Hi, I'd like you to start on a new product: a humanoid waiter robot on wheels, for hotel lounges and cafés. Guests like being served, but staff spend half the evening walking. It carries a tray in both hands to seated guests, holds it out and waits while they help themselves. The tray takes a 100 mm mug and a 110 mm, 1.5 litre flask, 3 kg of drinks in all, and rides 700 to 800 mm above the floor. One free hand should also lift a mug off a table, 1.5 kg at most.

It has to get between tables, so no wider than 600 mm, no taller than 1.45 m, and no longer than 1.2 m with the tray held out. Two people must get it into a van, so keep it under 60 kg. It does 0.3 m/s with drinks and 0.8 m/s empty, for five hours on a charge. Floors have ramps up to 1 in 10, 5 mm door strips taken in either direction, and stairs it must not drive down. Drinks will be spilled on it. Guests and children will touch it, so no joint may pinch a hand with more than 140 N (the ISO/TS 15066 limit), and anyone nearby must be able to stop it without it falling over.

We'll build about 30 a year. Aim for €25,000 a robot in parts and bought units, with no more than €10,000 spent on tooling altogether. We have the usual small-machine workshop with machining, sheet metal, welding, painting and an electronics bench. Our suppliers do castings, forgings, extrusions, plastics by most routes, plating, heat treatment and circuit boards.

# The design

## What the brief asks of the machine

A full tray weighs 3.4 kg, and its centre has to be well ahead of the wheels. So the first load case is tipping forward, above all when the robot brakes. The second is one arm held straight out with 1.5 kg. The third is a bump sideways on the fingers. I take 52 kg for the robot and 55 kg with drinks, to be checked by weighing.

## Staying upright behind a full tray

| Choice | Taken | Alternative | Why it loses |
|---|---|---|---|
| Stance | two driven wheels in front, two castors behind | balancing on two wheels | it falls when the stop cuts the power |
| | | castors at both ends | a driven wheel can hang over a dip and lose its grip and brake |
| Battery | at the end of the tail, 455 mm behind the axle | under the waist, 85 mm behind | loses 7 x 9.81 x 0.37 = 25 N m of righting moment |
| Tray grip | metal tongues plugged into the palms | fingers alone | 1.7 kg a hand, 64 mm ahead of the knuckles, is 1.07 N m; three fingers give 0.96 |
| Finger drives | in the forearm, with tendons | in the fingers | the servo is 23 mm long and high; a link is 13 mm square |
| Yaw and shoulder drives | own module, 14.5 mm bore | bought actuator, 12 mm bore | at the waist the signal lead's plug is 13 mm across; the shoulders share the module |

I estimate the loaded centre of mass 110 mm behind the axle and 460 mm up. That rights the robot with 55 x 9.81 x 0.11 = 59 N m, so the castors lift at 59 / 0.46 = 128 N of braking. The wheel brakes hold 0.14 x 60 = 8.4 N m each, or 105 N together on wheels of 160 mm radius. With the battery under the waist, 34 N m would be left and the castors would lift at 74 N, so an ordinary stop would tip the robot. The driver's rearward torque has the same 8.4 N m limit, because backing off hard tips it the same way. Only while the robot creeps backward, below 0.1 m/s and leaning 8° back, does the limit rise to 9.6 N m, to climb a door strip. That is 2 x 9.6 / 0.16 = 120 N, and in this lean the castors lift at 68 / 0.46 = 148 N, or about 132 if the robot weighs 45.5 kg.

It travels leaning 8° back and offers the tray leaning 6° forward.

## Torque at the main axes

| Axis and case | Need, N m | Drive, N m |
|---|---|---|
| Wheel, backing over a strip, leaning 8° back | 204 N x 0.0397 m = 8.1 | 9.6 limit when creeping |
| Wheel, forward over it | 190 N x 0.0397 m = 7.5 | 10 |
| Waist pitch, 20° lean, full tray, elbows bent | about 40 | 50 |
| Shoulder pitch, arm straight | about 17: load 9, arm 8 | 24 |
| Shoulder roll, arm straight out | about 17 | 14 rated, 36 peak |
| Upper-arm twist | about 7 | 10 |
| Elbow, mug of 1.5 kg, forearm level | 5.6 + 2 = 7.6 | 9 limit |
| Elbow, full tray | about 8 | held by the brake |
| Knuckle | see below | 0.32 |

Each wheel has a 100 W geared motor and a 3:1 toothed belt. Its axle runs in two 6204 bearings 38 mm apart, the outer one 12 mm from the tyre's middle. The motors stand on the tail deck, where their weight helps.

Waist yaw and both shoulder pitches share the module: a size 17 hollow strain wave reducer with its own crossed roller bearing, a frameless motor, brake and encoders. A tube that turns with the output keeps the cables off the spinning bore. The remaining arm, waist and neck joints use bought actuators. An idler bearing opposite the waist pitch drive supports the second cheek.

There is no wrist pitch. The shoulders keep the tray level as the waist leans, and shoulder and elbow together do so for a mug, which saves two drives at the end of the arms.

## Hands that carry a tray and lift a mug

Two thumbs close against three fingers. One servo a digit turns the root, and cords bend the next two links back half as far each, so the tips stay parallel and open to 114 mm. On a 100 mm mug each tip presses with about 12 N. Two thumbs on rubber at 0.8 friction hold 2 x 12 x 0.8 x 2 = 38 N, against 15 N for 1.5 kg.

A 60 N sideways bump at a fingertip, 358 mm beyond the forearm plate's first row of screw holes, bends the 4 mm plate there to 21,500 / 72 = 298 MPa. That rules out 6061 aluminium, so the plate is hardened steel.

## Pieces at 30 robots a year

| Pieces | Material | Process |
|---|---|---|
| Chassis, torso plates, shoulder bridge | 5052, 3 and 5 mm | laser cut, bent where needed |
| Motor brackets | S235, 5 mm | laser cut, bent, zinc plated |
| Bearing and drive housings, collar, rings, spools | 6061 | turned, then drilled or milled |
| Waist drum, lugs, cheeks, shoulder yokes | 6061 | milled |
| Axles | C45 | turned, blackened |
| Arm brackets, forearm plates | C45, 4 mm | laser cut, bent where needed, hardened |
| Rims | A356 | sand cast, turned |
| Base shells | ABS | vacuum formed, routed |
| Other covers, hands, tray, head | PA12 | sintered, most painted |
| Visor | acrylic | vacuum formed, routed |

The tooling budget settles the covers. There are 44 different nylon pieces, and moulds for them would cost far more than €10,000. Sintering needs none, and allows deep screw wells and cord grooves. The two base shells are large and plain, so each gets one simple forming tool, with drafted sides and rounded creases.

A rim turned from solid would start as an 11.6 kg billet (290 mm across, 65 long), so a casting pattern pays. The chassis uses about 0.6 m² of 3 mm sheet: 4.8 kg in aluminium, 14 kg in steel. Steel would take 52 kg past the limit.

## Spills, fingers and stairs

- The deck has a lip, gutter and drain round the waist, and a shaft seal. A drip rail sheds water behind the tail cover's joint.
- At full lean 25 mm stays open at the waist, and soft foam fills the middle of that gap. The elbow's drive ends the bend at 95°, where 25 mm is left for a finger. That doesn't spare a hand, so it closes slowly and with 9 N m at most all the way. Lifting a mug with the forearm level takes no more than 90° of bend, and 1.5 x 9.81 x 0.38 = 5.6 N m plus about 2 for the forearm. A full tray takes about 8, too near the limit, so the elbows' brakes carry it while waist and shoulders keep it level.
- Two front sensors look at the floor 340 mm ahead of the tyres' contact. A stop from 0.8 m/s takes 0.8² / (2 x 1.9) = 168 mm plus reaction.
- One stop button is on the back and is struck downward, between axle and castors, so the blow can't tip the robot. A seated guest in front can't reach it, so a second one is on the chest, under the screen and 780 mm up. From the shoulder of a guest who sits close to the tray it is 600 mm ahead and 220 down, so 640 away; a small adult's arm measures about 650. A push there acts backward, and tips the robot soonest when the drinks are gone and it leans 8° back. The centre of mass is then (68 + 3 x 9.81 x 0.31) / (52 x 9.81) = 0.151 m behind the axle, and 241 mm ahead of the castors if they have swung forward, so it takes 52 x 9.81 x 0.241 / 0.78 = 158 N, or 138 if the robot weighs 45.5 kg.

## Power and leads

A 25.6 V, 30 Ah battery feeds a 40 A fuse, the main switch and two contactors in series. Each stop button has a contact in each contactor's circuit. The wheels slow down first, the contactors open after one second, and the spring brakes close. A power lead and a signal lead rise through the yaw module to a chest board, which fuses each limb. The arm cable runs from drive to drive. The tendons run in steel coil sheaths through the wrist.

## Building and reaching it again

Floor, side plates and tail deck are riveted first. Wheel drives, shelf and tower follow, with the yaw module already in the tower, then the battery. Deck, wheels, waist, torso frame, head and finished arms come next, and covers last. The base shells slide off forward and backward with the robot on its wheels. The tail cover has no lead tied to it and uncovers battery, fuses and motors.

## Check against the brief

| Target | Verdict |
|---|---|
| 600 mm wide | met: 542 over the arms |
| 1.45 m tall | met: 1,300 |
| 1.2 m long | met: 1,069 while offering the tray |
| Tray at 700 to 800 mm | met: about 726 |
| Under 60 kg | to be weighed: planned at 45.5, sums use 52 |
| 100 mm mug and 110 mm flask | met: side by side on a floor of 310 x 184 |
| 3 kg on the tray | within the drives' ratings; not shown for the elbows' brakes, which must hold about 8 N m each and whose torque has to be asked of the maker; stability to be tested |
| Mug of 1.5 kg | to be tested: 38 N of grip worked out; a stop also cuts the finger servos' power, so what then keeps the mug in the hand has to be worked out |
| 0.3 and 0.8 m/s | met: 48 rpm gives 0.80 |
| Ramp 1 in 10 | met: 54 N against 105, but downhill at 0.5 m/s at most, so that it can stop in time |
| 5 mm strip | to be tested both ways: forward 7.5 N m against 10, in reverse 8.1 against 9.6. The ordinary limit of 8.4 would leave only 0.3 spare, and upright it needs 216 N x 0.0397 m = 8.6, so the robot leans back before it backs over a strip |
| Five hours | to be tested: 768 Wh allows 154 W; I expect about 80 |
| Stairs, spills | to be tested |
| 140 N pinch | missed at the waist, with 640 N or more, and at the shoulder roll, whose peak closes the arm on the torso with 36 / 0.254 = 142 N at the elbow and more above it, so its closing torque must be limited; shoulder pitch, arm twist and neck still to be worked out; to be tested at the elbow, with about 114 expected at 9 N m, where the drive's peak would give 114 x 36 / 9 = 456 |
| Stop without falling | missed for a seated child, who has to lean in to reach the front button, so a stop nearer the guest must be added; to be tested: a seated adult's reach to it, 640 mm against an arm of 650, and staying upright, with 105 N of braking against 128, or 114 at 45.5 kg |
| €25,000, €10,000 tooling | not costed, so parts and tools must be priced before release; sintered covers, simple tools for shells, visor and rims, and one shared drive module serve it |

Trade-offs, some of which need a change:

- With no support ahead of the wheels, a push of about 52 / 0.976 = 53 N at the shoulders from behind lifts the castors while the robot offers the tray, as its forward lean leaves 52 N m. A child can push that hard, so two anti-tip rollers must go under the nose, high enough not to lift the driven wheels at a ramp's foot; how far ahead and how high has to be worked out for ramps, strips and the view of the laser scanner and floor sensors, then push-tested.
- If the robot comes out at 45.5 kg, the righting moment drops to about 52 N m and the castors lift at 114 N, only 9 above the brakes. Their tolerance and the friction of gears and belt add to the 105 N and aren't counted yet; the rollers must catch that too.
- The shoulder roll exceeds its continuous rating with a loaded arm straight out, so its brake must hold that pose, with about 17 N m; this too is a question for the drive's maker.
- A hand fits into the waist's gap before the robot leans, and the drive's 50 N m then squeeze it with at least 50 / 0.078 = 640 N, as the belly ends 78 mm ahead of the pitch axis. A sewn bellows must keep hands out; how it folds into the 25 mm left at full lean has to be worked out.
- The elbow's end at 95° and its 9 N m are only set in the drive, and beyond 95° the gap goes on narrowing with no guard, so a fixed stop must end the bend there too. Out of a finger's reach there is room for it under the elbow cap, about 26 mm from the axis, where the drive's peak presses on it with 36 / 0.026 = 1,400 N. The drive's sealed case has no seat for such a stop, so what carries it has to be worked out.
- Each shoulder yoke is reamed together with its ring, so the two are replaced as a pair.

## Still able to tip onto a guest

The model that follows doesn't have the rollers, the waist's bellows or the elbow's fixed stop yet, and all three hold up its release. So do the shoulder roll's pinch and the stop for a child.

design.py (build123d, millimetres) builds the pieces and their assembly, and ends with product, the parts list, where each made piece names the folder of its shop programs. Its other words: bodies: what moves as one, the first standing still; joins: how the copies of a body hold; joints: a tree, each at 0 in the pose drawn; couples: gears, screws, belts and cables; rolls: how it runs on the floor; cables: drawn only; order: each copy with the way it comes from, and how far; show: about six seconds of the product at work; along: threaded on before the wire is fixed; carries: the load of its use; yearly: how many are made in a year; spec: the ratings, loads, sizes and flows of such a product; drives: what moves each axis; tools: tool points with their payload; tolerances: datums, sizes and fits that matter, by piece. Part 1 of 5:

FILE: design.py
"""Wheeled humanoid waiter with a tray. It faces -y; its left hand is at +x."""

import math
from bisect import bisect
from collections import defaultdict
from contextlib import contextmanager
from functools import cache
from itertools import accumulate
from typing import NamedTuple

from build123d import *


# ---------------------------------------------------------------- axes and pose
AXLE_Y, TYRE_R = -85, 160
WAIST_Z = 596
SHOULDER_Z, ARM_X = 976, 239
ROLL_RISE = 22  # roll axis above the pitch axis
TWIST_DROP = 85  # twist joint below the pitch axis
UPPER_ARM, FOREARM, PALM = 232, 256, 62
ARM_SWING, ARM_TWIST, PALM_CRANK = 17, 7, 8  # degrees forward, inward, inward
NECK_Z = 1152

# ---------------------------------------------------------------- skin of the base
BASE_LOW, BASE_TOP, BASE_HALF, BASE_WALL = 72, 514, 197, 3
BASE_DRAFT = 2.6
BASE_SEAM = 0.6  # room for the scatter of the formed shells
NOSE_Y, NOSE_Z, NOSE_R, BROW = -252, 181, 350, 29  # belly arc, and the lean of the face above it
BACK_TOP_Y, BACK_LOW_Y = 122, 165
EAVE_X, EAVE_Z = 154, 460  # the bevel between top and side
FACETS = [(40, 88, -238, -186), (180, 104, -252, -190), (305, 118, -229, -160), (400, 128, -181, -122), (530, 138, -109, -62)]  # z, crease x and y, y at the side
CREASE_R, EAVE_R = 30, 12
TAIL_HALF, TAIL_END, TAIL_LOW, TAIL_R = 186, 384, 128, 18
TAIL_ROOF = [(135, 305), (180, 276), (TAIL_END, 192)]  # y, z
BAY_HALF, BAY_END, BAY_ROOF, BAY_R = (126, 104), 468, (295, 281), 40  # the battery's bay in the middle of the tail: half width below and above, end, roof ahead and behind
BUMPER = (3.5, 12, 8, 22)  # stands out at the sides, behind the tail and behind the bay; its height
EAVE, TAIL_SEAL, TAIL_SEAL_Z = (356, 16, 302), (350, 10, 2), 291  # over the tail cover's joint: the drip rail's length, reach and underside; foam of 3, squeezed to 2
DECK_TOP, DECK_BLENDS = 547, (10, 5)  # beside the light bar; round the top
DECK_PLAN = [(88, -128), (112, -62), (112, 25), (88, 82)]

# ---------------------------------------------------------------- skin of torso, head and arms: along, half width, from, to, fullness
WALL, HEAD_WALL, ARM_WALL = 2.5, 3, 2
TORSO_ROWS = [(678, 86, -78, 52, 3), (688, 102, -89, 59, 3.2), (704, 113, -96, 64, 3.4), (760, 125, -99, 68, 3.5), (810, 137, -102, 74, 3.5), (860, 150, -105, 82, 3.5), (915, 164, -108, 88, 3.5),
              (976, 168, -109, 90, 3.5), (1015, 167, -105, 86, 3.4), (1036, 158, -97, 80, 3.2), (1058, 125, -80, 70, 3.2), (1081, 90, -58, 58, 3.4)]
TORSO_LOW, TORSO_TOP = 703, 1081
HEAD_ROWS = [(1115, 36, -92, -40, 2.5), (1120, 56, -110, -22, 2.7), (1132, 70, -119, -2, 2.8), (1152, 80, -123, 26, 2.8), (1185, 91, -125, 66, 2.8), (1222, 97, -123, 88, 2.8),
             (1255, 92, -114, 84, 2.8), (1278, 76, -98, 68, 2.7), (1293, 52, -72, 44, 2.5), (1300, 18, -34, 6, 2.2)]
SHOULDER_ROWS = [(-TWIST_DROP + 0.5, 29, -37, 37, 3), (-50, 31, -41, 41, 3.2), (0, 32, -44, 44, 3.6), (22, 32, -43, 43, 4), (38, 28, -41, 41, 4), (49, 18, -37, 37, 4), (54, 6, -30, 30, 4)]
ARM_ROWS = [(-264, 24, -6, 6, 4), (-259, 27, -18, 18, 5), (-248, 28, -28, 28, 6), (-UPPER_ARM, 28, -33, 33, 6), (-195, 28, -34, 32, 5), (-160, 28, -38, 32, 4), (-135, 28, -34, 34, 3.6), (-TWIST_DROP - 0.5, 29, -37, 37, 3.2)]
FOREARM_ROWS = [(10, 29, -36, 38, 4), (70, 31, -41, 41, 4), (110, 31, -40, 37, 3.8), (180, 27, -31, 30, 3.2), (FOREARM - 8.5, 21.5, -22, 22, 2.4)]
PALM_ROWS = [(-4, 20, -20, 20, 2.4), (16, 21, -20, 21, 2.8), (36, 24, -23, 24, 3.6), (PALM - 8.5, 26, -22, 23, 4.5)]

# ---------------------------------------------------------------- chassis
SHEET = 3
SIDE_X = 175  # inner face of a side plate
FLOOR_Z, SHELF_Z, TOWER_Z = 78, 250, 456
FLOOR_Y, SHELF_Y, TAIL_DECK_Y, TOWER_Y = (-165, 130), (-130, 110), (154, 362), (-72, 72)
TOWER_CORNER_R = 9  # the upper body's load passes the tower's four inside corners
GUARD_STRIP, GUARD_STRIP_AT = (6, 190, 10), [(37, 116), (0, 212)]  # under and over the axle, they keep fingers out of the gap between side plate and shell
FLOOR_NOSE = [(98, -229), (181, -189), (181, FLOOR_Y[0] - 5), (164, FLOOR_Y[0] - 5), (164, FLOOR_Y[0])]
LIP, RIVET_RISE, RIVET_D = 30, 18, 5
SIDE_OUTLINE = [(-165, FLOOR_Z), (148, FLOOR_Z), (148, TAIL_LOW), (362, TAIL_LOW), (362, 160), (125, 245), (105, TOWER_Z), (-80, TOWER_Z), (-165, 250)]
SIDE_WINDOW = [(-116, 292), (90, 292), (78, 402), (-68, 402)]
SHELF_WINDOWS, TOWER_WINDOW = [(78, 68), (100, 70)], (108, 84, 84)  # under computer and power board; from the middle, and size
BLOCK_Y, BLOCK_Z, BLOCK_H, BLOCK_ENDS = 70, (240, 414), 24, (-60, 85)  # the front shell's tongues: screw, heights, width, ends
PAD_AT, PAD, POST_AT, SPIGOT, SHELL_SEAT = (105, 180), 30, (110, 430), 14, 6  # the rear shell's side pads and back posts; their holes in the shell; what lies under a screw's head
SEAM_STRIP = (16, 2)
CASTOR_X, CASTOR_Y, CASTOR_R, CASTOR_TRAIL = 152, 345, 50, 38
BATTERY, BATTERY_Y, STRAP_X, STRAP_RISE = (170, 170, 135), 370, 92, 140  # at the very back, where it weighs against the tray
BATTERY_PAD, BATTERY_PAD_X, BATTERY_LIP, BATTERY_STRIP = (30, 36, 5.5), 62, 75, (150, 6, 10)  # foam of 7, which the strap squeezes to 5; half width of the stops ahead of the pack and behind it; their rubber
LIP_COVER = (170, 48, 1.5)  # under the tail deck, it closes the opening that the front stop leaves
BATTERY_PORTS, PORT_BLOCK, PORT_Z = [(36, 72), (-72, -48)], (14, 16), 98  # load, charge; how deep and high; above the pack's foot
BOARD_RISE, PCB = 10, 1.6
HOLDER, DROP = ((50, 24, 28), (36, 0), 4), ((30, 18, 10), (20, 0), 3)
DROP_DIP, DROP_WAYS = 15, [(100, -174), (101, 400)]  # the front beams meet the floor 340 ahead of the tyres, on their tracks: a stop from 0.8 m/s at 1.9 m/s2 takes 185; holes for the leads
BOXES = {  # size, pitch of the tapped feet, their thread; x, y and turn on the sheet
    "driver": ((170, 80, 34), (150, 60), 4, [(0, -122, 0)]), "scanner": ((56, 56, 36), (40, 40), 3, [(0, -45, 0)]), "computer": ((124, 112, 46), (100, 90), 4, [(-88, -40, 0)]),
    "contactor": ((54, 40, 44), (40, 0), 4, [(-62, 104, 0), (0, 104, 0)]), "junction": (*HOLDER, [(62, 104, 0)]), "drop": (*DROP, [(-115, -192, -30), (115, -192, 30)]), "rear drop": (*DROP, [(-101, 428, 200), (101, 428, 160)]),
    "fuse": (*HOLDER, [(150, 280, 90)]), "logic fuse": (*HOLDER, [(116, 280, 90)]), "branch fuse": (*HOLDER, [(-116, 280, 90)]), "diode": (*HOLDER, [(-150, 280, 90)])}
FLOOR_UNITS = {"driver": "Wheel driver", "contactor": "Contactor", "junction": "Junction block", "scanner": "Laser scanner", "drop": "Drop sensor"}
TAIL_DECK_UNITS = {"fuse": "Fuse holder", "logic fuse": "Logic fuse holder", "branch fuse": "Branch fuse holder", "diode": "Charge diode", "rear drop": "Drop sensor"}
POWER_BOARD, POWER_AT = (130, 100), (95, -40)

# ---------------------------------------------------------------- wheels
TYRE_X, TYRE_W, RIM_R, LIP_R = 204, 58, 141, 145
INNER_LIP, BARREL_R = 3, 137.5  # the tyre lies between two lips
TREAD_ROWS, TREAD_BLOCKS, TREAD_DEEP, TREAD_GAP = 5, 90, 2.5, 2
WEB_Z, WEB = 37, 5
SPIDER_R, SPIDER_TIP, SPIDER_WAIST, SPIDER_T, SPIDER_BOLTS, SPIDER_RISE, CAP_D = 122, 14, 64, 6, 200, 14, 84
AXLE_D, AXLE_FLANGE, AXLE_PILOT, AXLE_BOLTS = 20, 74, 40, 60
AXLE_BEARING = (20, 28.6, 47, 14)  # 6204: bore, inner ring, outside, width
HOUSING_L, HOUSING_BOLTS = 50, 74
BELT_PITCH, BELT_W, BELT_TEETH, SMALL_TEETH, LARGE_TEETH, BELT_SPAN = 5, 15, 158, 20, 60, 293.27  # HTD 5M
BELT_RISE = 3  # degrees, up to the motors on the tail deck
PULLEY_X, PULLEY_L, MOTOR_X, MOTOR_BOLTS, MOTOR_T = 143, 28, 136, 52, 5
MOTOR_Y, MOTOR_Z = AXLE_Y + BELT_SPAN * math.cos(math.radians(BELT_RISE)), TYRE_R + BELT_SPAN * math.sin(math.radians(BELT_RISE))
MOTOR_FEET = [(-x, y) for x in (26, 48) for y in (-26, 26)]
KEY, MOTOR_KEY, MOTOR_KEY_Z = (6, 20, 3.5), (3, 16, 1.8), 23  # DIN 6885: width, length, depth in the shaft

# ---------------------------------------------------------------- drive module, from the reducer's seat
DRUM_D, DRUM_TOP, MOUNT_Z, BARREL_D, BARREL_END = 105, 14, -34, 78, -59
REDUCER_D, REDUCER_BODY, REDUCER_BOLTS, OUTPUT_D, OUTPUT_Z, OUTPUT_BOLTS = 84, 64, 74, 54, 20, 40  # hollow strain wave unit 17
INPUT_Z, INPUT_D, INPUT_BOLTS, REDUCER_BORE = -35.5, 32, 25.5, 19
STATOR_D, STATOR_Z, STACK, ROTOR_BORE = 60, -37.5, 10, 33
HUB_END, HUB_FLAT = -76.5, 15.8
MOUNT_BOLTS, BRAKE_BOLTS, BRAKE_L, BRAKE_GAP, BRAKE_WAY = 94, 66, 14, 8, (0, -27)
MOTOR_RING, OUTPUT_RING, RING_GAPS = (38, 6), (35, 2), (1.7, 1.4)  # encoder rings: across, high; from each to the board, 0.5 over its sensor
DRIVER_D, DRIVER_BORE, DRIVER_Z = 74, 19, BARREL_END - BRAKE_L - BRAKE_GAP
COVER_L, COVER_T, GUARD_D, GUARD_BORE, GUARD_PILOT = 22, 1.8, 18, 14.5, 22
GUARD_BEARING, MOTOR_RING_BORE = (17, 19.9, 26, 5), 32  # 6803
POCKET_D, POCKET_DEEP, POCKET_CIRCLE = 10, 30, 91  # drilled into the drum's mounting face to lighten it
YAW_SEAT, SHOULDER_SEAT = TOWER_Z - MOUNT_Z, 176
RING_D, RING_FACE = 100, 30

# ---------------------------------------------------------------- waist
COLLAR_D, COLLAR_HUB, COLLAR_H, COLLAR_T = 136, 80, 43, 7
DECK_LEGS, DECK_DISH, GUTTER, DRAIN, SEAL = 122, 3.5, 6, 10, (100, 10)  # depths of dish and gutter, width of the drain, shaft seal 80 x 100 x 10
DRUM_R, DRUM_HALF, DRUM_FLAT, DRUM_WIDE, SLAB_HALF = 50, 46, 43, 45.5, 35  # the slab behind the drum holds the drive
LUG_R, LUG_T, LUG_BEVEL, BOSS_D, BOSS_SEAT = 34, 11, 2, 52, 44
REAR_LUG_R, REAR_FOOT, REAR_BOLTS = 17, 9, 28.5
CHEEK_X, CHEEK_T, CHEEK_HALF, CHEEK_LOW, CHEEK_HIGH, CHEEK_BOLTS = 47, 13, 22, 26, 81, 13  # bridge and belly stay 25 from the drum at full lean: room for a finger
WAIST_PAD, WAIST_PAD_WAY = 25, 24  # soft foam fills that room
TRUNK_X, TRUNK_HOLE = 30, 16
TRUNK_WAY, YOKE_WAY_X, NECK_WAY, NECK_WAYS, ARM_WAY_Y = 30, 56, 12, [(0, 0), (0, 32)], 29  # holes with grommets, which the plugs pass
IDLER = (12, 14.9, 21, 5)  # 6801

# ---------------------------------------------------------------- torso
PLATE_Z, PLATE_T, YOKE_Z, NECK_PLATE_Z = 690, 5, 912, 1028
RODS, POSTS, PAN_POSTS, ROD_D = (70, 30), (45, 34), (35, 35), 12
YOKE_HALF, YOKE_FRONT, YOKE_SHEET, YOKE_BEND, YOKE_SCREWS = 54, 67, 5, 7.5, (112, 18)
YOKE_LIP_X, YOKE_RELIEF_R = 119, 5  # the front flange's ends, and the round relief at each
SOCKET_X, SOCKET_DEEP, SOCKET_FLARE = 148, 22, 12  # each shoulder drum stands in a dished socket
TORSO_SCREWS = [(100, 730), (128, 870), (80, 1050)]
SHIELD = [(0, 1017), (60, 1016), (104, 1008), (103, 960), (77, 800), (73, 716)]
SHIELD_SEAT, SHIELD_FLOOR, SHIELD_GAP, SHIELD_SCREWS = -84, -97, 2, [(88, 975), (66, 770)]
SCREEN_Z, SCREEN_VIEW, SCREEN, SCREEN_SCREWS = 908, (104, 140), (124, 164, 7), (56, 76)
STOP_Y, STOP_Z, PANEL_HOLE = 113, 1000, 22.3  # 22 mm operators; the rear stop button is struck downward, behind the axle, so the blow can't tip the robot
FRONT_STOP_Z = 780  # a second one under the screen, for a seated guest
STOP_POD, STOP_WALL = (52, 58, 30), 4  # width, height, and slope of the underside; its top
TOP_PLATE, TOP_PLATE_R, TOP_BEVEL, TOP_STUDS = (176, 112, 9.5), 36, 7, 62
CHEST_BOARD = (76, 70)

# ---------------------------------------------------------------- head
NECK_D, NECK_HALF, NECK_R = 84, 29, 23
HEAD_SPLIT = 30
VISOR = [(0, 1274), (40, 1271), (64, 1256), (72, 1222), (67, 1180), (56, 1145), (34, 1131), (0, 1128)]
VISOR_T, VISOR_RISE, VISOR_RIM, VISOR_LEDGE = 2, 1.5, 3.5, 8
EYE_X, EYE_Z, EYE_D = 41, 1227, 9
EAR_Y, EAR_Z, EAR_X, EAR_D = -6, 1217, 90, 58
CARRIER_Y, CARRIER_SCREWS, CARRIER_POSTS = -62, (77, 1215), (48, 1235)
CAMERA, CAMERA_Z, CAMERA_DIP, CAMERA_SCREWS = (90, 25, 25), 1186, 15, 22.5
EYE_BOARD, EYE_POSTS, EYE_BOARD_Y = (100, 26), 26, -98

# ---------------------------------------------------------------- arms and hands
BRACKET, BRACKET_R, BULKHEAD, YOKE_T, YOKE_FOOT, YOKE_PINS = 4, 6, 6, 8, (-8, 12, 30), (2, 21)
SHOULDER_TIES, SHOULDER_PEG = [(34.5, -16), (-32, -55)], (-13, 28)
ARM_TIES, ARM_PEG = [(-26, -112), (25, -180)], -135
ELBOW_CLEAR, ELBOW_REACH, ELBOW_MAX, ELBOW_END = 33.5, 39, 120, 95  # the covers clear each other up to 120 degrees of bend; the drive ends it at 95
FOREARM_PLATE, FOREARM_SCREWS = (120, 36, 23), [(62, -9), (87, -9), (112, -9)]
SERVO_ROW, SERVO_PITCH, SERVO_OFFSET, SERVO_EARS, SPOOL_Z, SPOOL_R = 84, 14.5, 5.3, 13.9, 11.5, 7
SPOOL_RIM, SPOOL_ROOM, SPOOL_LOW, SPOOL_SEAT, SPOOL_TOP = SPOOL_R + 1, 1, -0.8, 2, 3.8  # flanges' radius and the room round them; heights of underside, seat and top
SERVO_STEP, COMB, COMB_LOW, COMB_TOP, GUSSET = 3, (156, 162), 10.5, 27.5, (14, 17, 24)  # each servo stands a step over the next, so its tendons run straight to the comb, where their sheaths begin
SHEATH_D, SHEATH_CAP, SHEATH_SEAT, LINER_HOLE = 1.6, (2.4, 4), (2.6, 3), 1.2  # close-wound steel coil, lined with PTFE; a cap crimped on each end bears on the step of its seat with up to 63 N
SHEATH_Y, SHEATH_Z = 15, 3.4  # the seats in the palm, behind each knuckle
LID_HALF, LID_END, LID_TONGUE, LID_SEAT = 18.5, 165, 4, (73, 35)  # the hatch over the servos
SLEEVE_FOOT, HAND_BOARD, HAND_BOARD_AT, WRIST_RING = (160, -27), (34, 66), 109, (44, 8)
LINK, LINK_W, LINK_H, LINK_R, TIP, PIN_D = 32, 13, 13, 2.4, 36, 3
ROOT_TONGUE, TONGUE, TONGUE_R, SIDE_PLAY = 9, 7, 6.2, 0.3  # the tongues bear 60 N sideways at a fingertip
CORD_D, CORD_R, PALM_DRUM_R, DRUM_STEP, CORD_KNOT = 0.6, 6, 3, 1.3, 140  # tendons and cords; pitch radius of the links' drums and of the palm's, their width, and degrees round to a knot
FINGER_W, FINGER_H, FINGER_RISE = 15, 14.8, 12
FINGER_PAD, FINGER_PAD_Y = (7, 25, 0.8), 21  # rubber on the inside of each tip
FINGERS = [(8, 1), (-8, 1), (16, -1), (0, -1), (-16, -1)]  # across the palm; above or below the tray's handle
FINGER_RANGE = (-85, 5)  # at the knuckle. The other two joints each bend back half as far, so the tips stay parallel and open to 114

# ---------------------------------------------------------------- front of the base; tray
PANEL_Z, PANEL, PANEL_WINDOW, PANEL_DEEP = 426, (182, 170, 148), (162, 106), 12
KNOB_X, KNOB_Y, LAMP_Y, KEYPAD_X, KNOB_D = (-2, 42), -2, 22, -47, 28
NAME_Z, NAME_PLATE = 322, (168, 36)
LIGHT_Z, LIGHT = 527, (86, 7)
GRIP_Y, GRIP_X, GRIP = 62, 171, (22, 66)
SWITCH_X, TAIL_WALL_Z, SWITCH_TAB, SWITCH_HOLE = 145, 168, 19, 32  # main switch and charge socket stand on tabs of the tail deck, and look through the cover's rear wall
TRAY_Y, TRAY, TRAY_FOOT, TRAY_LOW, TRAY_RIM = -446, (346, 214), (316, 190), -28, -9  # heights from the hands' level
HANDLE_X, HANDLE_Y = (150, 189), (-505, -402)
# The tray rests on two aluminium tongues that plug 28 deep into the palms. Its weight pries them fast: with a full tray friction holds 45 N, and the hardest stop pulls 7
PEG = [(187, -342), (179, -372), (158, -402), (158, -497), (189, -497), (189, -416), (212, -380), (208, -348)]
PEG_T, PEG_PLAY, PEG_SCREWS, PEG_SUNK = 4, 0.2, [(174, -420), (174, -485)], 0.8
MUG_AT, FLASK_AT = (-78, -446), (76, -432)

# ---------------------------------------------------------------- where the leads meet each circuit board
PLUGS = {"joint": {"bus": (23, 14), "motor": (-8, -26), "halls": (15, -26), "brake": (27, -4)},
         "power": {"drives": (-14, 40), "first contactor": (15, 43), "second contactor": (32, 43), "logic": (48, 42), "trunk": (-56, 32), "pitch": (-56, 16), "yaw": (-56, 0), "signals": (-56, -15), "computer": (-56, -32), "light": (-25, -43), "panel": (0, -43)},
         "chest": {"trunk": (0, 6), "signals": (0, -7), "left shoulder": (31, -10), "left arm": (31, 10), "right shoulder": (-31, -10), "right arm": (-31, 10), "screen": (-14, -30), "front stop": (14, -30), "stop": (18, 30), "neck": (-18, 30), "head": (0, 30)},
         "eye": {"head": (-9, -7), "camera": (9, -7), "left ear": (36, -8), "right ear": (-36, -8)},
         "hand": {"arm": (8, 27.5), "servos": (-6, 27.5), "wrist": (-10, -27.5)}}  # the hand board's enter from the side, along the forearm
MOTOR_PLUG_PEGS = [(-5.4, -23.5), (-5.4, -28.5)]

UP = (Align.CENTER, Align.CENTER, Align.MIN)
DOWN = (Align.CENTER, Align.CENTER, Align.MAX)
UPRIGHT = Plane((0, 0, 0), x_dir=(0, 0, 1), z_dir=(0, 1, 0))  # rows along z, from and to in y
FORWARD = Plane((0, 0, 0), x_dir=(0, -1, 0), z_dir=(0, 0, 1))  # rows along -y, from and to in z
PITCH = {2: 0.4, 3: 0.5, 4: 0.7, 5: 0.8, 6: 1, 8: 1.25, 10: 1.5}
CLEAR = {2: 2.4, 3: 3.4, 4: 4.5, 5: 5.5, 6: 6.6, 8: 9, 10: 11}
CLINCH = {4: (5.4, 7.9), 5: (6.4, 8.7)}  # shank, body
STANDOFF_D = 4.2
DOWEL_D, DOWEL_IN = 3, 4  # two pins clock each joint's output, and back up the grip of its screws
REAM_STOCK = 0.05  # left in the dowel holes of the shoulder yoke's foot, which are reamed to size through its ring
LOCATOR_HEAD, ROUND_HEAD = 3.5, 2.99  # locating pins have a dowel's m6 shank: their heads' length, and a round head that slips into an H7 hole
DIAMOND_HEAD, DIAMOND_LAND, DIAMOND_FLANK = 2.94, 0.8, 30  # the second pin of a pair is relieved toward the first, and takes up the error of their pitch
PILOT = {2.2: 1.7, 2.9: 2.3, 4.2: 3.3}  # for tapping screws in nylon


# ================================================================ helpers
class Holes(NamedTuple):
    """Holes into a face whose z points out of the piece. kind: plain, through, tapped, tapped through, reamed, dowel or dowel through. head: counterbore (d, depth); sink: countersink's diameter."""

    face: Plane
    points: list
    d: float
    depth: float
    kind: str = "through"
    head: tuple = None
    sink: float = 0

    def seats(self, lift=0):
        """Where a screw in each hole bears."""
        return [Location(self.face) * Pos(x, y, lift - (self.head[1] if self.head else 0)) for x, y in self.points]

    def threads(self):
        return [{"male": False, "d": self.d, "pitch": PITCH[self.d], "from": tuple(p.position), "to": tuple((p * Pos(0, 0, -self.depth)).position)} for p in self.seats()]


def drill(*sets):
    for h in sets:
        with Locations(*(Location(h.face) * Pos(x, y) for x, y in h.points)):
            Cylinder(h.d / 2, h.depth, align=DOWN, mode=Mode.SUBTRACT)
            if h.kind == "tapped":
                Cylinder((h.d - PITCH[h.d]) / 2, h.depth + 2 * PITCH[h.d], align=DOWN, mode=Mode.SUBTRACT)
            if h.kind == "dowel":
                Cylinder(h.d / 2 - 0.1, h.depth + 1, align=DOWN, mode=Mode.SUBTRACT)
            if h.head:
                Cylinder(h.head[0] / 2, h.head[1], align=DOWN, mode=Mode.SUBTRACT)
            if h.sink:
                Cone(0, h.sink / 2, h.sink / 2, align=DOWN, mode=Mode.SUBTRACT)


def top(z):
    return Plane.XY.offset(z)


def under(z):
    """A face that looks down; its y runs against the piece's."""
    return Plane((0, 0, z), x_dir=(1, 0, 0), z_dir=(0, 0, -1))


def front(y):
    """A face that looks toward -y, with the piece's x and z."""
    return Plane.XZ.offset(-y)


def back(y):
    """A face that looks toward +y; its x runs against the piece's."""
    return Plane((0, y, 0), x_dir=(-1, 0, 0), z_dir=(0, 1, 0))


def left(x):
    """A face that looks toward +x, with the piece's y and z."""
    return Plane.YZ.offset(x)


def right(x):
    """A face that looks toward -x; its x runs against the piece's y."""
    return Plane((x, 0, 0), x_dir=(0, -1, 0), z_dir=(-1, 0, 0))


def flipped(points, x=1, y=-1):
    return [(x * u, y * v) for u, v in points]


def paired(points):
    return [(side * x, y) for x, y in points for side in (1, -1)]


def moved(points, x, y):
    return [(u + x, v + y) for u, v in points]


def block(x0, x1, y0, y1, z0, z1, mode=Mode.ADD):
    with Locations(((x0 + x1) / 2, (y0 + y1) / 2, (z0 + z1) / 2)):
        return Box(abs(x1 - x0), abs(y1 - y0), abs(z1 - z0), mode=mode)


def posts(face, points, d, length, mode=Mode.ADD):
    """Round posts that stand on a face."""
    with Locations(*(Location(face) * Pos(x, y) for x, y in points)):
        Cylinder(d / 2, length, align=UP, mode=mode)


def half_section(points):
    """The section of a turned piece through (r, z) points; a third number is the radius of an arc to that point."""
    with BuildSketch(Plane.XZ, mode=Mode.PRIVATE) as profile:
        with BuildLine():
            for a, b in zip(points, [*points[1:], points[0]]):
                RadiusArc(a[:2], b[:2], b[2]) if len(b) > 2 else Line(a[:2], b)
        make_face()
    return profile.sketch


def sleeve(bore, outside, length):
    with BuildPart(mode=Mode.PRIVATE) as tube:
        Cylinder(outside / 2, length, align=UP)
        Hole(bore / 2)
    return tube.part


def side_of(turn, reach):
    """The outer face of a flange that stands at reach from the origin."""
    return Plane((reach * cos(turn), reach * sin(turn), 0), x_dir=(-sin(turn), cos(turn), 0), z_dir=(cos(turn), sin(turn), 0))


def fold(face, span, height, t=SHEET, crown=0, radius=None):
    """A flange folded up from the sheet on z = 0. crown: the radius of its round end. radius: inside the bend, t if left out."""
    (a, b), outer = span, t + (radius or t)
    root = Face(Wire.make_polygon([face.from_local_coords(p) for p in ((a, outer, 0), (b, outer, 0), (b, outer, -t), (a, outer, -t))]))
    add(Solid.revolve(root, 90, Axis(face.from_local_coords((0, outer, -outer)), face.x_dir)))
    with BuildSketch(face, mode=Mode.PRIVATE) as leg:
        with Locations(((a + b) / 2, (height + outer) / 2)):
            Rectangle(b - a, height - outer)
        if crown:
            with Locations(((a + b) / 2, height)):
                Circle(crown)
            split(bisect_by=Plane.XZ.offset(-outer), keep=Keep.BOTTOM)
        else:
            fillet(leg.vertices().group_by(Axis.Y)[-1], 2 * t)
    extrude(leg.sketch, amount=t, dir=-face.z_dir)


def outline_band(outline, width):
    """A narrow band just inside an outline."""
    with BuildSketch(mode=Mode.PRIVATE) as band:
        add(outline)
        add(inset(outline, width), mode=Mode.SUBTRACT)
    return band.sketch


def inset(outline, by):
    return Face(outline.faces()[0].outer_wire().offset_2d(-by))


def prism(face, outline, length):
    """A solid that stands on a face."""
    return Solid.extrude(face * outline.faces()[0], face.z_dir * length)


def sin(degrees):
    return math.sin(math.radians(degrees))


def cos(degrees):
    return math.cos(math.radians(degrees))


def tan(degrees):
    return math.tan(math.radians(degrees))


def circle_of(diameter, count, start=0):
    return [(diameter / 2 * cos(start + 360 * k / count), diameter / 2 * sin(start + 360 * k / count)) for k in range(count)]


def four(x, y):
    return [(x, y), (-x, y), (-x, -y), (x, -y)]


def both_sides(points):
    """A closed outline from its half at +x."""
    return [*points, *((-x, y) for x, y in points[::-1] if x)]


def toward(at, way):
    """A place whose z axis points the given way."""
    return Location(Plane(at, x_dir=(0, 1, 0) if abs(Vector(way).X) > 0.9 else (1, 0, 0), z_dir=way))


def section(x, half, z0, z1, n):
    """A full ellipse across X: n = 2 is a true one, 6 is nearly square."""
    mid, edges = (z0 + z1) / 2, []
    for high in (z1 - mid, z0 - mid):
        turns = [k * math.pi / 400 for k in range(401)]
        fine = [Vector(x, half * math.copysign(abs(math.cos(t)) ** (2 / n), math.cos(t)), mid + high * (abs(math.sin(t)) ** (2 / n) if 0 < k < 400 else 0)) for k, t in enumerate(turns)]
        run = [0, *accumulate((b - a).length for a, b in zip(fine, fine[1:]))]
        spots = [(bisect(run, s := run[-1] * k / 12) - 1, s) for k in range(1, 12)]
        points = [fine[0], *(fine[i] + (fine[i + 1] - fine[i]) * ((s - run[i]) / (run[i + 1] - run[i])) for i, s in spots), fine[-1]]
        ways = [Vector(0, 0, way * high).normalized() * (run[-1] / 12) for way in (1, -1)]
        edges.append(Edge.make_spline(points, ways, parameters=list(range(13)), scale=False))
    return Wire(edges)


def even(rows, count=20):
    """Rows at even steps, on curves that pass through the given ones and never overshoot them."""
    steps = [math.hypot(b[0] - a[0], max(abs(v - u) for u, v in zip(a[1:4], b[1:4]))) for a, b in zip(rows, rows[1:])]
    rates = [[(v - u) / h for u, v in zip(a, b)] for a, b, h in zip(rows, rows[1:], steps)]
    slopes = [rates[0], *([2 * p * q / (p + q) if p * q > 0 else 0 for p, q in zip(a, b)] for a, b in zip(rates, rates[1:])), rates[-1]]
    out = []
    for i in range(count):
        s, k = i * sum(steps) / (count - 1), 0
        while k < len(steps) - 1 and s > steps[k]:
            s, k = s - steps[k], k + 1
        t, h = s / steps[k], steps[k]
        out.append([(1 + 2 * t) * (1 - t) ** 2 * a + t * (1 - t) ** 2 * h * p + t * t * (3 - 2 * t) * b + t * t * (t - 1) * h * q for a, b, p, q in zip(rows[k], rows[k + 1], slopes[k], slopes[k + 1])])
    return out


def body(rows, at, wall=0, open_ends=(False, False)):
    """A smooth solid through rows. With a wall: the room inside it, which runs 1 past an open end."""
    rows = even(rows)
    if wall:
        moved = []
        for k, row in enumerate(rows):
            a, b = rows[max(k - 1, 0)], rows[min(k + 1, len(rows) - 1)]
            slopes = [(b[i] - a[i]) / (b[0] - a[0]) * way for i, way in ((1, 1), (2, -1), (3, 1))]
            mean = (2 * slopes[0] + slopes[1] + slopes[2]) / 4
            along = wall * mean / math.hypot(1, mean)
            inward = [max(wall * math.hypot(1, s) - s * along, 0) for s in slopes]
            moved.append([row[0] + along, row[1] - inward[0], row[2] + inward[1], row[3] - inward[2], row[4]])
        for k, way, is_open in ((0, 1, open_ends[0]), (-1, -1, open_ends[1])):
            moved[k][0] = rows[k][0] + way * (-1 if is_open else wall)
        rows = moved
    return Solid.make_loft([at * section(*row) for row in rows])


def rounded_outline(points, radius):
    with BuildSketch(mode=Mode.PRIVATE) as outline:
        Polygon(*points, align=None)
        fillet(outline.vertices(), radius)
    return outline.sketch


def face_y(z, wall=0):
    """The front of the base at a height, or the inside of its wall."""
    knee, r = NOSE_Z + (NOSE_R - wall) * sin(BROW), NOSE_R - wall
    if z > knee:
        return NOSE_Y + NOSE_R - r * cos(BROW) + (z - knee) * tan(BROW)
    return NOSE_Y + NOSE_R - math.sqrt(r**2 - (z - NOSE_Z) ** 2)


def back_y(z, wall=0):
    """The back of the base at a height, or the inside of its wall."""
    low, high = FACETS[0][0] + 2, BASE_TOP + 10
    return BACK_LOW_Y - wall + (BACK_TOP_Y - BACK_LOW_Y) * (z - low) / (high - low)


def side_x(y, wall=0):
    """The side of the base, or the inside of its wall."""
    return BASE_HALF - wall - abs(y) * tan(BASE_DRAFT)


def mirrored(place, side):
    """The same place on the robot's left (1) or right (-1)."""
    plane, flip = Plane(place), lambda v: Vector(side * v.X, v.Y, v.Z)
    return Location(Plane(flip(plane.origin), x_dir=flip(plane.x_dir) * side, z_dir=flip(plane.z_dir)))


# ---------------------------------------------------------------- frames of the left arm; forearm and hand lie level
AT_SHOULDER = Pos(ARM_X, 0, SHOULDER_Z) * Rot(-ARM_SWING, 0, 0)
AT_ARM = AT_SHOULDER * Rot(0, 0, -ARM_TWIST)
ELBOW_LIFT = math.degrees(math.atan(tan(ARM_SWING) * cos(ARM_TWIST)))
AT_FOREARM = AT_ARM * Pos(0, 0, -UPPER_ARM) * Rot(ELBOW_LIFT, 0, 0)
WRIST_TURN = math.degrees(math.asin(sin(ARM_SWING) * sin(ARM_TWIST)))
AT_WRIST = AT_FOREARM * Pos(0, -FOREARM, 0) * Rot(0, WRIST_TURN, 0)
IN_PALM = Rot(0, 0, -PALM_CRANK) * Pos(0, -PALM, 0)  # the knuckle line, from the wrist
AT_KNUCKLES = AT_WRIST * IN_PALM


# ================================================================ skins
@cache
def base_skin(way, wall=0):
    """The front (-1) or rear (1) of the base, or with a wall the room inside it. It runs on past the parting and below the skirt."""
    low, high, knee = FACETS[0][0] + 5, BASE_TOP + 10, NOSE_Z + NOSE_R * sin(BROW)
    with BuildPart(mode=Mode.PRIVATE) as skin:
        for y in (-30, 300):
            less = y * tan(BASE_DRAFT) + wall
            with BuildSketch(Plane.XZ.offset(-way * y)):
                Polygon(*both_sides([(BASE_HALF - less, low), (BASE_HALF - less, EAVE_Z - less * 0.34), (EAVE_X - less * 0.48, BASE_TOP - less)]), align=None)
        loft(ruled=True)
        fillet([e for e in skin.edges() if e.bounding_box().size.Y > 100 and e.center().Z > low + 1], CREASE_R - wall)
        with BuildPart(mode=Mode.INTERSECT) as outline:
            with BuildSketch(Plane.YZ):
                if way < 0:
                    foot, bend, top = (face_y(low - 3, wall), low - 3), (face_y(knee) + wall * cos(BROW), knee - wall * sin(BROW)), (face_y(high, wall), high)
                    with BuildLine():
                        ThreePointArc(foot, (NOSE_Y + wall, NOSE_Z), bend)
                        Polyline(bend, top, (50, high), (50, low - 3), foot)
                    make_face()
                else:
                    Polygon((-50, low - 3), (BACK_LOW_Y - wall, low - 3), (BACK_TOP_Y - wall, high), (-50, high), align=None)
            extrude(amount=BASE_HALF + 20, both=True)
            for side in (1, -1) * (way < 0):
                for z, x, y, side_y in FACETS:
                    lean = (face_y(z + 1) - face_y(z)) * 0.7
                    crease, run = Vector(side * x, y), Vector(side * (BASE_HALF - 5 - x), side_y - y)
                    crease += Vector(-side * run.Y, side * run.X).normalized() * wall * math.hypot(1, lean)
                    with BuildSketch(Plane.XY.offset(z)):
                        Polygon(*[crease - run * 0.6, crease + run * 1.8, (side * 320, -330)][::side], align=None)
                loft(mode=Mode.SUBTRACT)
            if way < 0:
                fillet([e for e in outline.edges() if e.bounding_box().size.Z > 50 and abs(e.center().X) < EAVE_X], CREASE_R - wall)
        mantle = [f for f in skin.faces() if min(way * v.Y for v in f.vertices()) < -29 and f.center().Z > low + 1 and f.bounding_box().size.Y > 1]
        fillet([e for f in mantle for e in f.edges() if min(way * v.Y for v in e.vertices()) > 0 and e.center().Z > low + 1], EAVE_R - wall)
    return skin.part


@cache
def torso_skin(wall=0):
    return body(TORSO_ROWS, UPRIGHT, wall)


@cache
def head_skin(wall=0):
    return body(HEAD_ROWS, UPRIGHT, wall)


# ================================================================ standard parts
CAP_HEAD = {2: (3.8, 2, 1.5), 3: (5.5, 3, 2.5), 4: (7, 4, 3), 5: (8.5, 5, 4), 6: (10, 6, 5), 8: (13, 8, 6)}  # head, its height, key
BUTTON_HEAD = {3: (5.7, 1.65, 2), 4: (7.6, 2.2, 2.5), 5: (9.5, 2.75, 3), 6: (10.5, 3.3, 4)}
PAN_HEAD = {2.2: (4.2, 1.8), 2.9: (5.5, 2.4), 4.2: (8, 3.4)}


@cache
def make_screw(name):
    """By its name in the catalogue: the head bears on z = 0 and the shank points down."""
    kind, size = name.split()
    d, length = map(float, size.strip("M").split("x"))
    with BuildPart() as screw:
        if kind == "TAPPING":
            head, high = PAN_HEAD[d]
            revolve(half_section([(0, -length), (0.1 * d, -length), (d / 2, 0.8 * d - length), (d / 2, 0), (head / 2, 0), (head / 2, 0.55 * high), (head / 3, high), (0, high)]), Axis.Z)
            with Locations((0, 0, high)), PolarLocations(0, 2, angular_range=180):
                Box(head / 2, d / 5, high, mode=Mode.SUBTRACT)
        else:
            head, high, key = (CAP_HEAD if kind == "ISO4762" else BUTTON_HEAD)[d]
            crown = {"ISO4762": [(d / 2, 0), (head / 2, 0), (head / 2, high), (0, high)], "ISO7380": [(d / 2, 0), (head / 2, 0), (head / 2, 0.3 * high), (0.7 * key, high), (0, high)], "ISO10642": [(d / 2, -0.62 * d), (1.12 * d, 0), (0, 0)]}[kind]
            revolve(half_section([(0, -length), (d / 2, -length), *crown]), Axis.Z)
            with BuildSketch(top(crown[-1][1])):
                RegularPolygon(key / 2, 6, major_radius=False)
            extrude(amount=-0.6 * high, mode=Mode.SUBTRACT)
    return screw.part


def make_set_screw():
    with BuildPart() as screw:
        Cylinder(2, 6, align=DOWN)
        with BuildSketch():
            RegularPolygon(1, 6, major_radius=False)
        extrude(amount=-2.3, mode=Mode.SUBTRACT)
    return screw.part


def make_insert():
    with BuildPart() as insert:
        Cylinder(2.5, 6, align=DOWN)
        Hole(2)
    return insert.part


def make_rivet():
    grip = 2 * SHEET
    with BuildPart() as rivet:
        revolve(half_section([(0, -grip - 3), (4.35, -grip, -4.7), (RIVET_D / 2, -grip), (RIVET_D / 2, 0), (4.35, 0), (0, 3, -4.7)]), Axis.Z)
    return rivet.part


def make_shaft_seal():
    r, outside, high = COLLAR_HUB / 2, SEAL[0] / 2, SEAL[1]
    with BuildPart() as seal:
        revolve(half_section([(outside - 0.7, 0), (outside, 1), (outside, high - 1), (outside - 0.7, high), (outside - 2.8, high), (outside - 2.8, 2.8), (r + 3, 2.8), (r + 2.5, 4.2), (r + 4, 6.6), (r + 3, 9.5), (r + 2.3, 9.5), (r, 7.2), (r + 2, 2.8), (r + 2.2, 0)]), Axis.Z)
    return seal.part


def make_clinch_nut(d):
    with BuildPart() as nut:
        Cylinder(CLINCH[d][1] / 2, 2, align=UP)
        Cylinder(CLINCH[d][0] / 2, 0.9, align=DOWN)
        Hole(d / 2)
    return nut.part


def make_nut(d, flats, high):
    with BuildPart() as nut:
        with BuildSketch():
            RegularPolygon(flats / 2, 6, major_radius=False)
            Circle(d / 2, mode=Mode.SUBTRACT)
        extrude(amount=high)
    return nut.part


def make_pin(d, length):
    with BuildPart() as pin:
        Cylinder(d / 2, length, align=UP)
        chamfer(pin.edges().filter_by(GeomType.CIRCLE), d / 10)
    return pin.part


def make_locating_pin(head_d):
    """The shank lies below z = 0."""
    with BuildPart() as pin:
        Cylinder(DOWEL_D / 2, DOWEL_IN, align=DOWN)
        Cylinder(head_d / 2, LOCATOR_HEAD, align=UP)
        rims = pin.edges().filter_by(GeomType.CIRCLE).sort_by(Axis.Z)
        chamfer([rims[0], rims[-1]], DOWEL_D / 10)
    return pin.part


def make_diamond_pin():
    """Its two lands bear along y."""
    tall = (math.sqrt(DIAMOND_HEAD**2 - DIAMOND_LAND**2) + DIAMOND_LAND / tan(DIAMOND_FLANK)) / 2
    with BuildPart() as pin:
        add(make_locating_pin(DIAMOND_HEAD))
        with BuildSketch():
            Circle(DOWEL_D)
            Polygon(*both_sides([(0, -tall), (tall * tan(DIAMOND_FLANK), 0), (0, tall)]), align=None, mode=Mode.SUBTRACT)
        extrude(amount=LOCATOR_HEAD, mode=Mode.SUBTRACT)
    return pin.part


def make_pull_dowel():
    with BuildPart() as pin:
        add(make_pin(DOWEL_D, DOWEL_IN + YOKE_T))
        drill(Holes(top(DOWEL_IN + YOKE_T), [(0, 0)], 2, 4, "plain"))
    return pin.part


def make_spring_pin(length):
    with BuildPart() as pin:
        add(make_pin(PIN_D, length))
        Hole(PIN_D / 2 - 0.6)
        block(-0.12, 0.12, 0, -PIN_D, 0, length, Mode.SUBTRACT)
    return pin.part


def make_inner_ring(bearing):
    with BuildPart() as ring:
        add(sleeve(bearing[0], bearing[1], bearing[3]))
        chamfer(ring.edges().filter_by(GeomType.CIRCLE).sort_by(SortBy.RADIUS)[:2], 0.3)
    return ring.part


def make_outer_ring(bearing):
    with BuildPart() as ring:
        add(sleeve(bearing[1] + 0.2, bearing[2], bearing[3]))
        chamfer(ring.edges().filter_by(GeomType.CIRCLE).sort_by(SortBy.RADIUS)[2:], 0.3)
    return ring.part


def make_key(size):
    with BuildPart() as key:
        with BuildSketch(Plane.YZ):
            SlotOverall(size[1], size[0], rotation=90)
        extrude(amount=size[0])
    return key.part


def make_hex_standoff():
    with BuildPart() as post:
        with BuildSketch():
            RegularPolygon(2.75, 6, major_radius=False)
        extrude(amount=HEX_STANDOFF.face.origin.Z)
        Cylinder(1.5, 6, align=DOWN)
        drill(HEX_STANDOFF)
    return post.part


HEX_STANDOFF = Holes(top(TORSO_TOP - NECK_PLATE_Z - SHEET), [(0, 0)], 3, 9, "plain")


# ================================================================ bought units
class Actuator(NamedTuple):
    """A sealed joint drive. Its output face lies on z = 0 and its case below; two sockets look toward +y, or a lead leaves its rear face."""

    name: str
    d: float
    length: float
    flange: float
    bore: float
    out: tuple  # bolt circle, count, thread, first angle, first dowel's angle
    rear: tuple
    grams: tuple
    gland: tuple = None  # of a lead: diameter, length, from the axis

    def out_points(self):
        return circle_of(*self.out[:2], self.out[3])

    def rear_points(self):
        return circle_of(*self.rear[:2], self.rear[3])

    def dowel_points(self):
        return circle_of(self.out[0], 2, self.out[4])

    def dowel_holes(self, face, depth, kind="dowel through"):
        return Holes(face, self.dowel_points(), DOWEL_D, depth, kind)

    def out_holes(self):
        return Holes(top(0), self.out_points(), self.out[2], 2.2 * self.out[2], "plain")

    def rear_holes(self):
        return Holes(under(-self.length), self.rear_points(), self.rear[2], 2.5 * self.rear[2], "plain")


WAIST_DRIVE = Actuator("strain wave joint actuator 78 x 67, size 20, 120 to 1, 24 V 100 W, 50 N m, spring brake, two encoders, CAN driver", 78, 67, 44, 12, (32, 8, 4, 22.5, 0), (62, 6, 4, 0), (1100, 160))
ARM_DRIVE = Actuator("flat strain wave joint actuator 58 x 42, size 14 high-torque, 100 to 1, 24 V 30 W, 14 N m, spring brake, two encoders, CAN driver", 58, 42, 44, 12, (32, 6, 3, 30, 0), (40, 6, 3, 30), (390, 70))
TWIST_DRIVE = Actuator("hollow servo actuator 46 x 50, 250 to 1, 24 V 30 W, 10 N m, absolute encoder, CAN driver", 46, 50, 36, 10, (26, 6, 3, 0, 90), (34, 4, 3, 45), (230, 40))
SMALL_DRIVE = Actuator("hollow servo actuator 36 x 50, 250 to 1, 24 V 10 W, 3 N m, absolute encoder, CAN driver", 36, 50, 28, 10, (20, 4, 3, 0, 45), (24, 4, 3, 45), (125, 20))
WRIST_DRIVE = SMALL_DRIVE._replace(name=SMALL_DRIVE.name + ", lead with PH plug from the rear face", gland=(6, 8, 12))  # nothing stands out between its case and the sleeve
SOCKET_APART = 4.5


def make_actuator_case(unit):
    with BuildPart() as case:
        with Locations((0, 0, -unit.length)):
            Cylinder(unit.d / 2, unit.length - 1, align=UP)
        chamfer(case.edges().filter_by(GeomType.CIRCLE), 0.6)
        Cylinder(unit.flange / 2 + 0.2, 11.2, align=DOWN, mode=Mode.SUBTRACT)
        Hole(unit.bore / 2)
        drill(unit.rear_holes())
        if unit.gland:
            posts(under(-unit.length), [(0, unit.gland[2])], *unit.gland[:2])
        else:
            drill(Holes(back(unit.d / 2), paired([(SOCKET_APART, 16 - unit.length)]), 8, 3, "plain"))  # in and out, for keyed round plugs that pass a bore of 10
    return case.part


def make_actuator_output(unit):
    with BuildPart() as output:
        Cylinder(unit.flange / 2, 11, align=DOWN)
        chamfer(output.edges().filter_by(GeomType.CIRCLE), 0.4)
        Hole(unit.bore / 2)
        drill(unit.out_holes(), unit.dowel_holes(top(0), DOWEL_IN, "dowel"))
    return output.part


OUTPUT_HOLES = Holes(top(OUTPUT_Z), circle_of(OUTPUT_BOLTS, 12), 3, 4.5, "plain")

OUTPUT_DOWELS = Holes(top(OUTPUT_Z), circle_of(OUTPUT_BOLTS, 2, 75), DOWEL_D, DOWEL_IN, "dowel")
OUTPUT_SCREWS = [(x, y) for x, y in OUTPUT_HOLES.points if abs(y) > 1]  # ten: the trunk or a yoke lies over the other two
INPUT_HOLES = Holes(under(INPUT_Z), circle_of(INPUT_BOLTS, 6), 3, 4.5, "plain")
REDUCER_HOLES = Holes(top(7), circle_of(REDUCER_BOLTS, 12), 3.5, 7)


def make_reducer_case():
    body_r, shaft_r, out_r = REDUCER_BODY / 2, 12.45, OUTPUT_D / 2 + 0.45
    with BuildPart() as case:
        revolve(half_section([(shaft_r, -28.5), (body_r - 0.8, -28.5), (body_r, -27.7), (body_r, 0), (REDUCER_D / 2, 0), (REDUCER_D / 2, 7), (body_r, 7), (body_r, OUTPUT_Z - 1), (out_r, OUTPUT_Z - 1), (out_r, 2), (shaft_r, 2)]), Axis.Z)
        drill(REDUCER_HOLES)
    return case.part


def make_reducer_output():
    with BuildPart() as output:
        revolve(half_section([(12.45, 2.3), (OUTPUT_D / 2, 2.3), (OUTPUT_D / 2, OUTPUT_Z - 0.5), (OUTPUT_D / 2 - 0.5, OUTPUT_Z), (14.5, OUTPUT_Z), (14.5, OUTPUT_Z - 2), (12.45, OUTPUT_Z - 2)]), Axis.Z)
        drill(OUTPUT_HOLES, OUTPUT_DOWELS)
    return output.part


def make_reducer_input():
    with BuildPart() as shaft:
        revolve(half_section([(REDUCER_BORE / 2, INPUT_Z), (INPUT_D / 2 - 0.4, INPUT_Z), (INPUT_D / 2, INPUT_Z + 0.4), (INPUT_D / 2, -28.9), (12, -28.9), (12, OUTPUT_Z - 2.5), (REDUCER_BORE / 2, OUTPUT_Z - 2.5)]), Axis.Z)
        drill(INPUT_HOLES)
    return shaft.part


def make_stator():
    with BuildPart() as stator:
        Cylinder(STATOR_D / 2, STACK, align=DOWN)
        chamfer(stator.edges().filter_by(GeomType.CIRCLE), 0.4)
        with Locations((0, 0, 4.5)):
            Cylinder(STATOR_D / 2 - 1.8, STACK + 11, align=DOWN)  # end windings and Hall board
        Hole(21.5)
        for z, face in ((1, top), (-STACK - 1, under)):
            with Locations(face(z)), PolarLocations(25, 18):
                Box(8, 0.8, 3.5, align=UP, mode=Mode.SUBTRACT)
    return stator.part


def make_rotor():
    with BuildPart() as rotor:
        Cylinder(20.9, STACK + 1, align=DOWN)
        with PolarLocations(20.9, 20):
            Box(3, 0.6, STACK + 1, align=DOWN, mode=Mode.SUBTRACT)
        Hole(ROTOR_BORE / 2)
        chamfer(rotor.edges().filter_by(GeomType.CIRCLE).sort_by(SortBy.RADIUS)[:2], 0.4)
    return rotor.part


BRAKE_POINTS = circle_of(BRAKE_BOLTS, 3, 90)


def make_brake_body():
    with BuildPart() as brake:
        Cylinder(BARREL_D / 2, BRAKE_L, align=DOWN)
        Hole(19.5)
        with Locations((0, 0, -2)):
            Cylinder(29, 2.4, align=DOWN, mode=Mode.SUBTRACT)
        with BuildSketch():  # the motor's leads and their plugs pass here
            with Locations(BRAKE_WAY):
                RectangleRounded(16, 7, 2)
        extrude(amount=-BRAKE_L, mode=Mode.SUBTRACT)
        drill(Holes(top(0), BRAKE_POINTS, CLEAR[3], BRAKE_L))
    return brake.part


def make_brake_disc():
    with BuildPart() as disc:
        with BuildSketch(top(-2.2)):
            Circle(22.5)
        extrude(amount=-2)
        with BuildSketch(top(-1.5)):
            Circle(19)
        extrude(amount=-9)
        with BuildSketch():
            Circle(ROTOR_BORE / 2)
            with Locations((0, HUB_FLAT + 5)):
                Rectangle(20, 10, mode=Mode.SUBTRACT)
        extrude(amount=-BRAKE_L, mode=Mode.SUBTRACT)
    return disc.part


MOTOR_HOLES = Holes(top(0), circle_of(MOTOR_BOLTS, 4, 45), 5, 10, "plain")


def make_wheel_motor():
    with BuildPart() as motor:
        revolve(half_section([(0, -134), (24, -134), (26, -132), (26, -106), (28.5, -106), (28.5, -52), (30, -52), (30, 0), (16, 0), (16, 3), (5.1, 3), (5.1, -10.2), (0, -10.2)]), Axis.Z)
        block(-12, 12, 20, 38, -100, -78)  # plug for phases, brake and encoder
        drill(MOTOR_HOLES)
    return motor.part


MOTOR_KEY_SEAT = Rot(0, 0, 180) * Pos(5 - MOTOR_KEY[2], 0, MOTOR_KEY_Z)


def make_wheel_motor_shaft():
    with BuildPart() as shaft:
        with Locations((0, 0, -10)):
            Cylinder(5, 43, align=UP)
        block(4.5, 6, -5, 5, 6, 34, Mode.SUBTRACT)
        with Locations(MOTOR_KEY_SEAT):
            add(make_key(MOTOR_KEY), mode=Mode.SUBTRACT)
    return shaft.part


def make_pulley(teeth, bore, hub):
    """HTD 5M with two flanges; the hub's end lies on z = 0."""
    tips = teeth * BELT_PITCH / math.pi / 2 - 0.57
    with BuildSketch() as groove:
        Polygon((0.3, 1.625), (-2.16, 1.525), (-2.16, -1.525), (0.3, -1.625), align=None)
        fillet(groove.vertices().sort_by(Axis.X)[:2], 1.48)
    with BuildPart() as pulley:
        with BuildSketch(top(9.5)):
            Circle(tips)
            with PolarLocations(tips, teeth, BELT_RISE * (bore == AXLE_D)):
                add(groove.sketch, mode=Mode.SUBTRACT)
        extrude(amount=17)
        with Locations((0, 0, 8), (0, 0, PULLEY_L - 1.5)):
            Cylinder(tips + 2.5, 1.5, align=UP)
        Cylinder(hub / 2, 8, align=UP)
        Hole(bore / 2)
        if bore == AXLE_D:
            block(0, AXLE_D / 2 + 2.8, -KEY[0] / 2, KEY[0] / 2, 0, PULLEY_L, Mode.SUBTRACT)
        else:
            block(0, -bore / 2 - 1.4, -MOTOR_KEY[0] / 2, MOTOR_KEY[0] / 2, 0, PULLEY_L, Mode.SUBTRACT)
            posts(Plane.YZ, [(0, 4)], 4, hub, Mode.SUBTRACT)
    return pulley.part


BELT_R = [teeth * BELT_PITCH / (2 * math.pi) for teeth in (LARGE_TEETH, SMALL_TEETH)]
BELT_LEAN = math.asin((BELT_R[0] - BELT_R[1]) / BELT_SPAN)
BELT_RUN = BELT_SPAN * math.cos(BELT_LEAN)


def on_belt(s, h):
    """The point at s along the pitch line and h outside it. The large pulley stands at the origin, the small one along x."""
    (r1, r2), a = BELT_R, BELT_LEAN
    wrap = r2 * (math.pi - 2 * a)
    if s < BELT_RUN:
        return (r1 + h) * math.sin(a) + s * math.cos(a), (r1 + h) * math.cos(a) - s * math.sin(a)
    if s < BELT_RUN + wrap:
        t = math.pi / 2 - a - (s - BELT_RUN) / r2
        return BELT_SPAN + (r2 + h) * math.cos(t), (r2 + h) * math.sin(t)
    if (s := s - BELT_RUN - wrap) < BELT_RUN:
        return BELT_SPAN + (r2 + h) * math.sin(a) - s * math.cos(a), -(r2 + h) * math.cos(a) - s * math.sin(a)
    t = a - math.pi / 2 - (s - BELT_RUN) / r1
    return (r1 + h) * math.cos(t), (r1 + h) * math.sin(t)


def make_belt():
    first = BELT_RUN + BELT_R[1] * (math.pi / 2 - BELT_LEAN)  # a tooth lies on the line of centres at each pulley
    tooth = [(-1.7, -0.57), (-1.3, -1.6), (-0.6, -2.5), (0.6, -2.5), (1.3, -1.6), (1.7, -0.57)]
    with BuildPart() as belt:
        with BuildSketch():
            with BuildLine():
                a, b = on_belt(0, 1.2), on_belt(BELT_RUN, 1.2)
                Line(a, b)
                ThreePointArc(b, (BELT_SPAN + BELT_R[1] + 1.2, 0), (b[0], -b[1]))
                Line((b[0], -b[1]), (a[0], -a[1]))
                ThreePointArc((a[0], -a[1]), (-BELT_R[0] - 1.2, 0), a)
            make_face()
            Polygon(*[on_belt((first + k * BELT_PITCH + u) % (BELT_TEETH * BELT_PITCH), h) for k in range(BELT_TEETH) for u, h in tooth][::-1], align=None, mode=Mode.SUBTRACT)
        extrude(amount=BELT_W / 2, both=True)
    return belt.part


TYRE_BORE = 270  # stretched 4.4 % onto the rim, and bonded: the stretch alone holds 45 N m when wet


def make_tyre():
    row = (TYRE_W - (TREAD_ROWS - 1) * TREAD_GAP) / TREAD_ROWS
    with BuildPart() as tyre:
        floor = TYRE_R - TREAD_DEEP
        revolve(half_section([(TYRE_BORE / 2, 0), (floor - 7, 0), (floor - 2.5, 2), (floor, row), (floor, TYRE_W - row), (floor - 2.5, TYRE_W - 2), (floor - 7, TYRE_W), (TYRE_BORE / 2, TYRE_W)]), Axis.Z)
        for k in range(TREAD_ROWS):
            edge = k in (0, TREAD_ROWS - 1)
            r, step = TYRE_R - 1.5 * edge, 360 / TREAD_BLOCKS
            with BuildSketch(top(k * (row + TREAD_GAP) + 2.5 * (k == 0))):
                Polygon(*[(radius * cos(turn), radius * sin(turn)) for n in range(TREAD_BLOCKS) for radius, part in ((r, -0.36), (r, 0.36), (r - 2, 0.5)) for turn in [(n + part + k % 2 / 2) * step]], align=None)
                Circle(RIM_R + 5, mode=Mode.SUBTRACT)
            extrude(amount=row - 2.5 * edge)
    return tyre.part


def make_castor_stem():
    with BuildPart() as stem:
        Cylinder(27, 7, align=DOWN)
        Cylinder(5, 18, align=UP)
    return stem.part


def make_castor_fork():
    drop = CASTOR_R - TAIL_LOW
    with BuildPart() as fork:
        with BuildSketch(left(-20)):
            Polygon((-24, -12), (24, -12), (CASTOR_TRAIL + 13, drop + 10), (CASTOR_TRAIL + 8, drop - 11), (CASTOR_TRAIL - 11, drop - 9), align=None)
        extrude(amount=40)
        block(-17.5, 17.5, -40, 70, -90, -16, Mode.SUBTRACT)
        with Locations((0, 0, -7.2)):
            Cylinder(28, 8.8, align=DOWN)
        posts(left(-23), [(CASTOR_TRAIL, drop)], 8, 46)
    return fork.part


def make_castor_wheel():
    with BuildPart() as wheel:
        revolve(half_section([(4.1, -17.3), (11, -17.3), (13, -6), (38, -6), (40, -15), (46, -15), (CASTOR_R, -8), (CASTOR_R, 8), (46, 15), (40, 15), (38, 6), (13, 6), (11, 17.3), (4.1, 17.3)]), Axis.Z)
    return wheel.part


def feet(kind):
    (x, y), thread = BOXES[kind][1:3]
    return Holes(under(0), four(x / 2, y / 2) if y else paired([(x / 2, 0)]), thread, 7, "plain")


def make_box(kind):
    """A cased unit that stands on z = 0."""
    x, y, z = BOXES[kind][0]
    with BuildPart() as unit:
        with BuildSketch():
            RectangleRounded(x, y, 4)
        extrude(amount=z * 0.6)
        if kind == "scanner":
            Cylinder(x / 2 - 3, z, align=UP)
        elif kind in ("driver", "computer"):
            with GridLocations(x / 14, 1, 13, 1):
                Box(3, y - 10, z, align=UP)  # cooling fins
        else:
            with GridLocations(x / 2, 1, 2, 1):
                Cylinder(4, z, align=UP)  # terminals
        drill(feet(kind))
    return unit.part
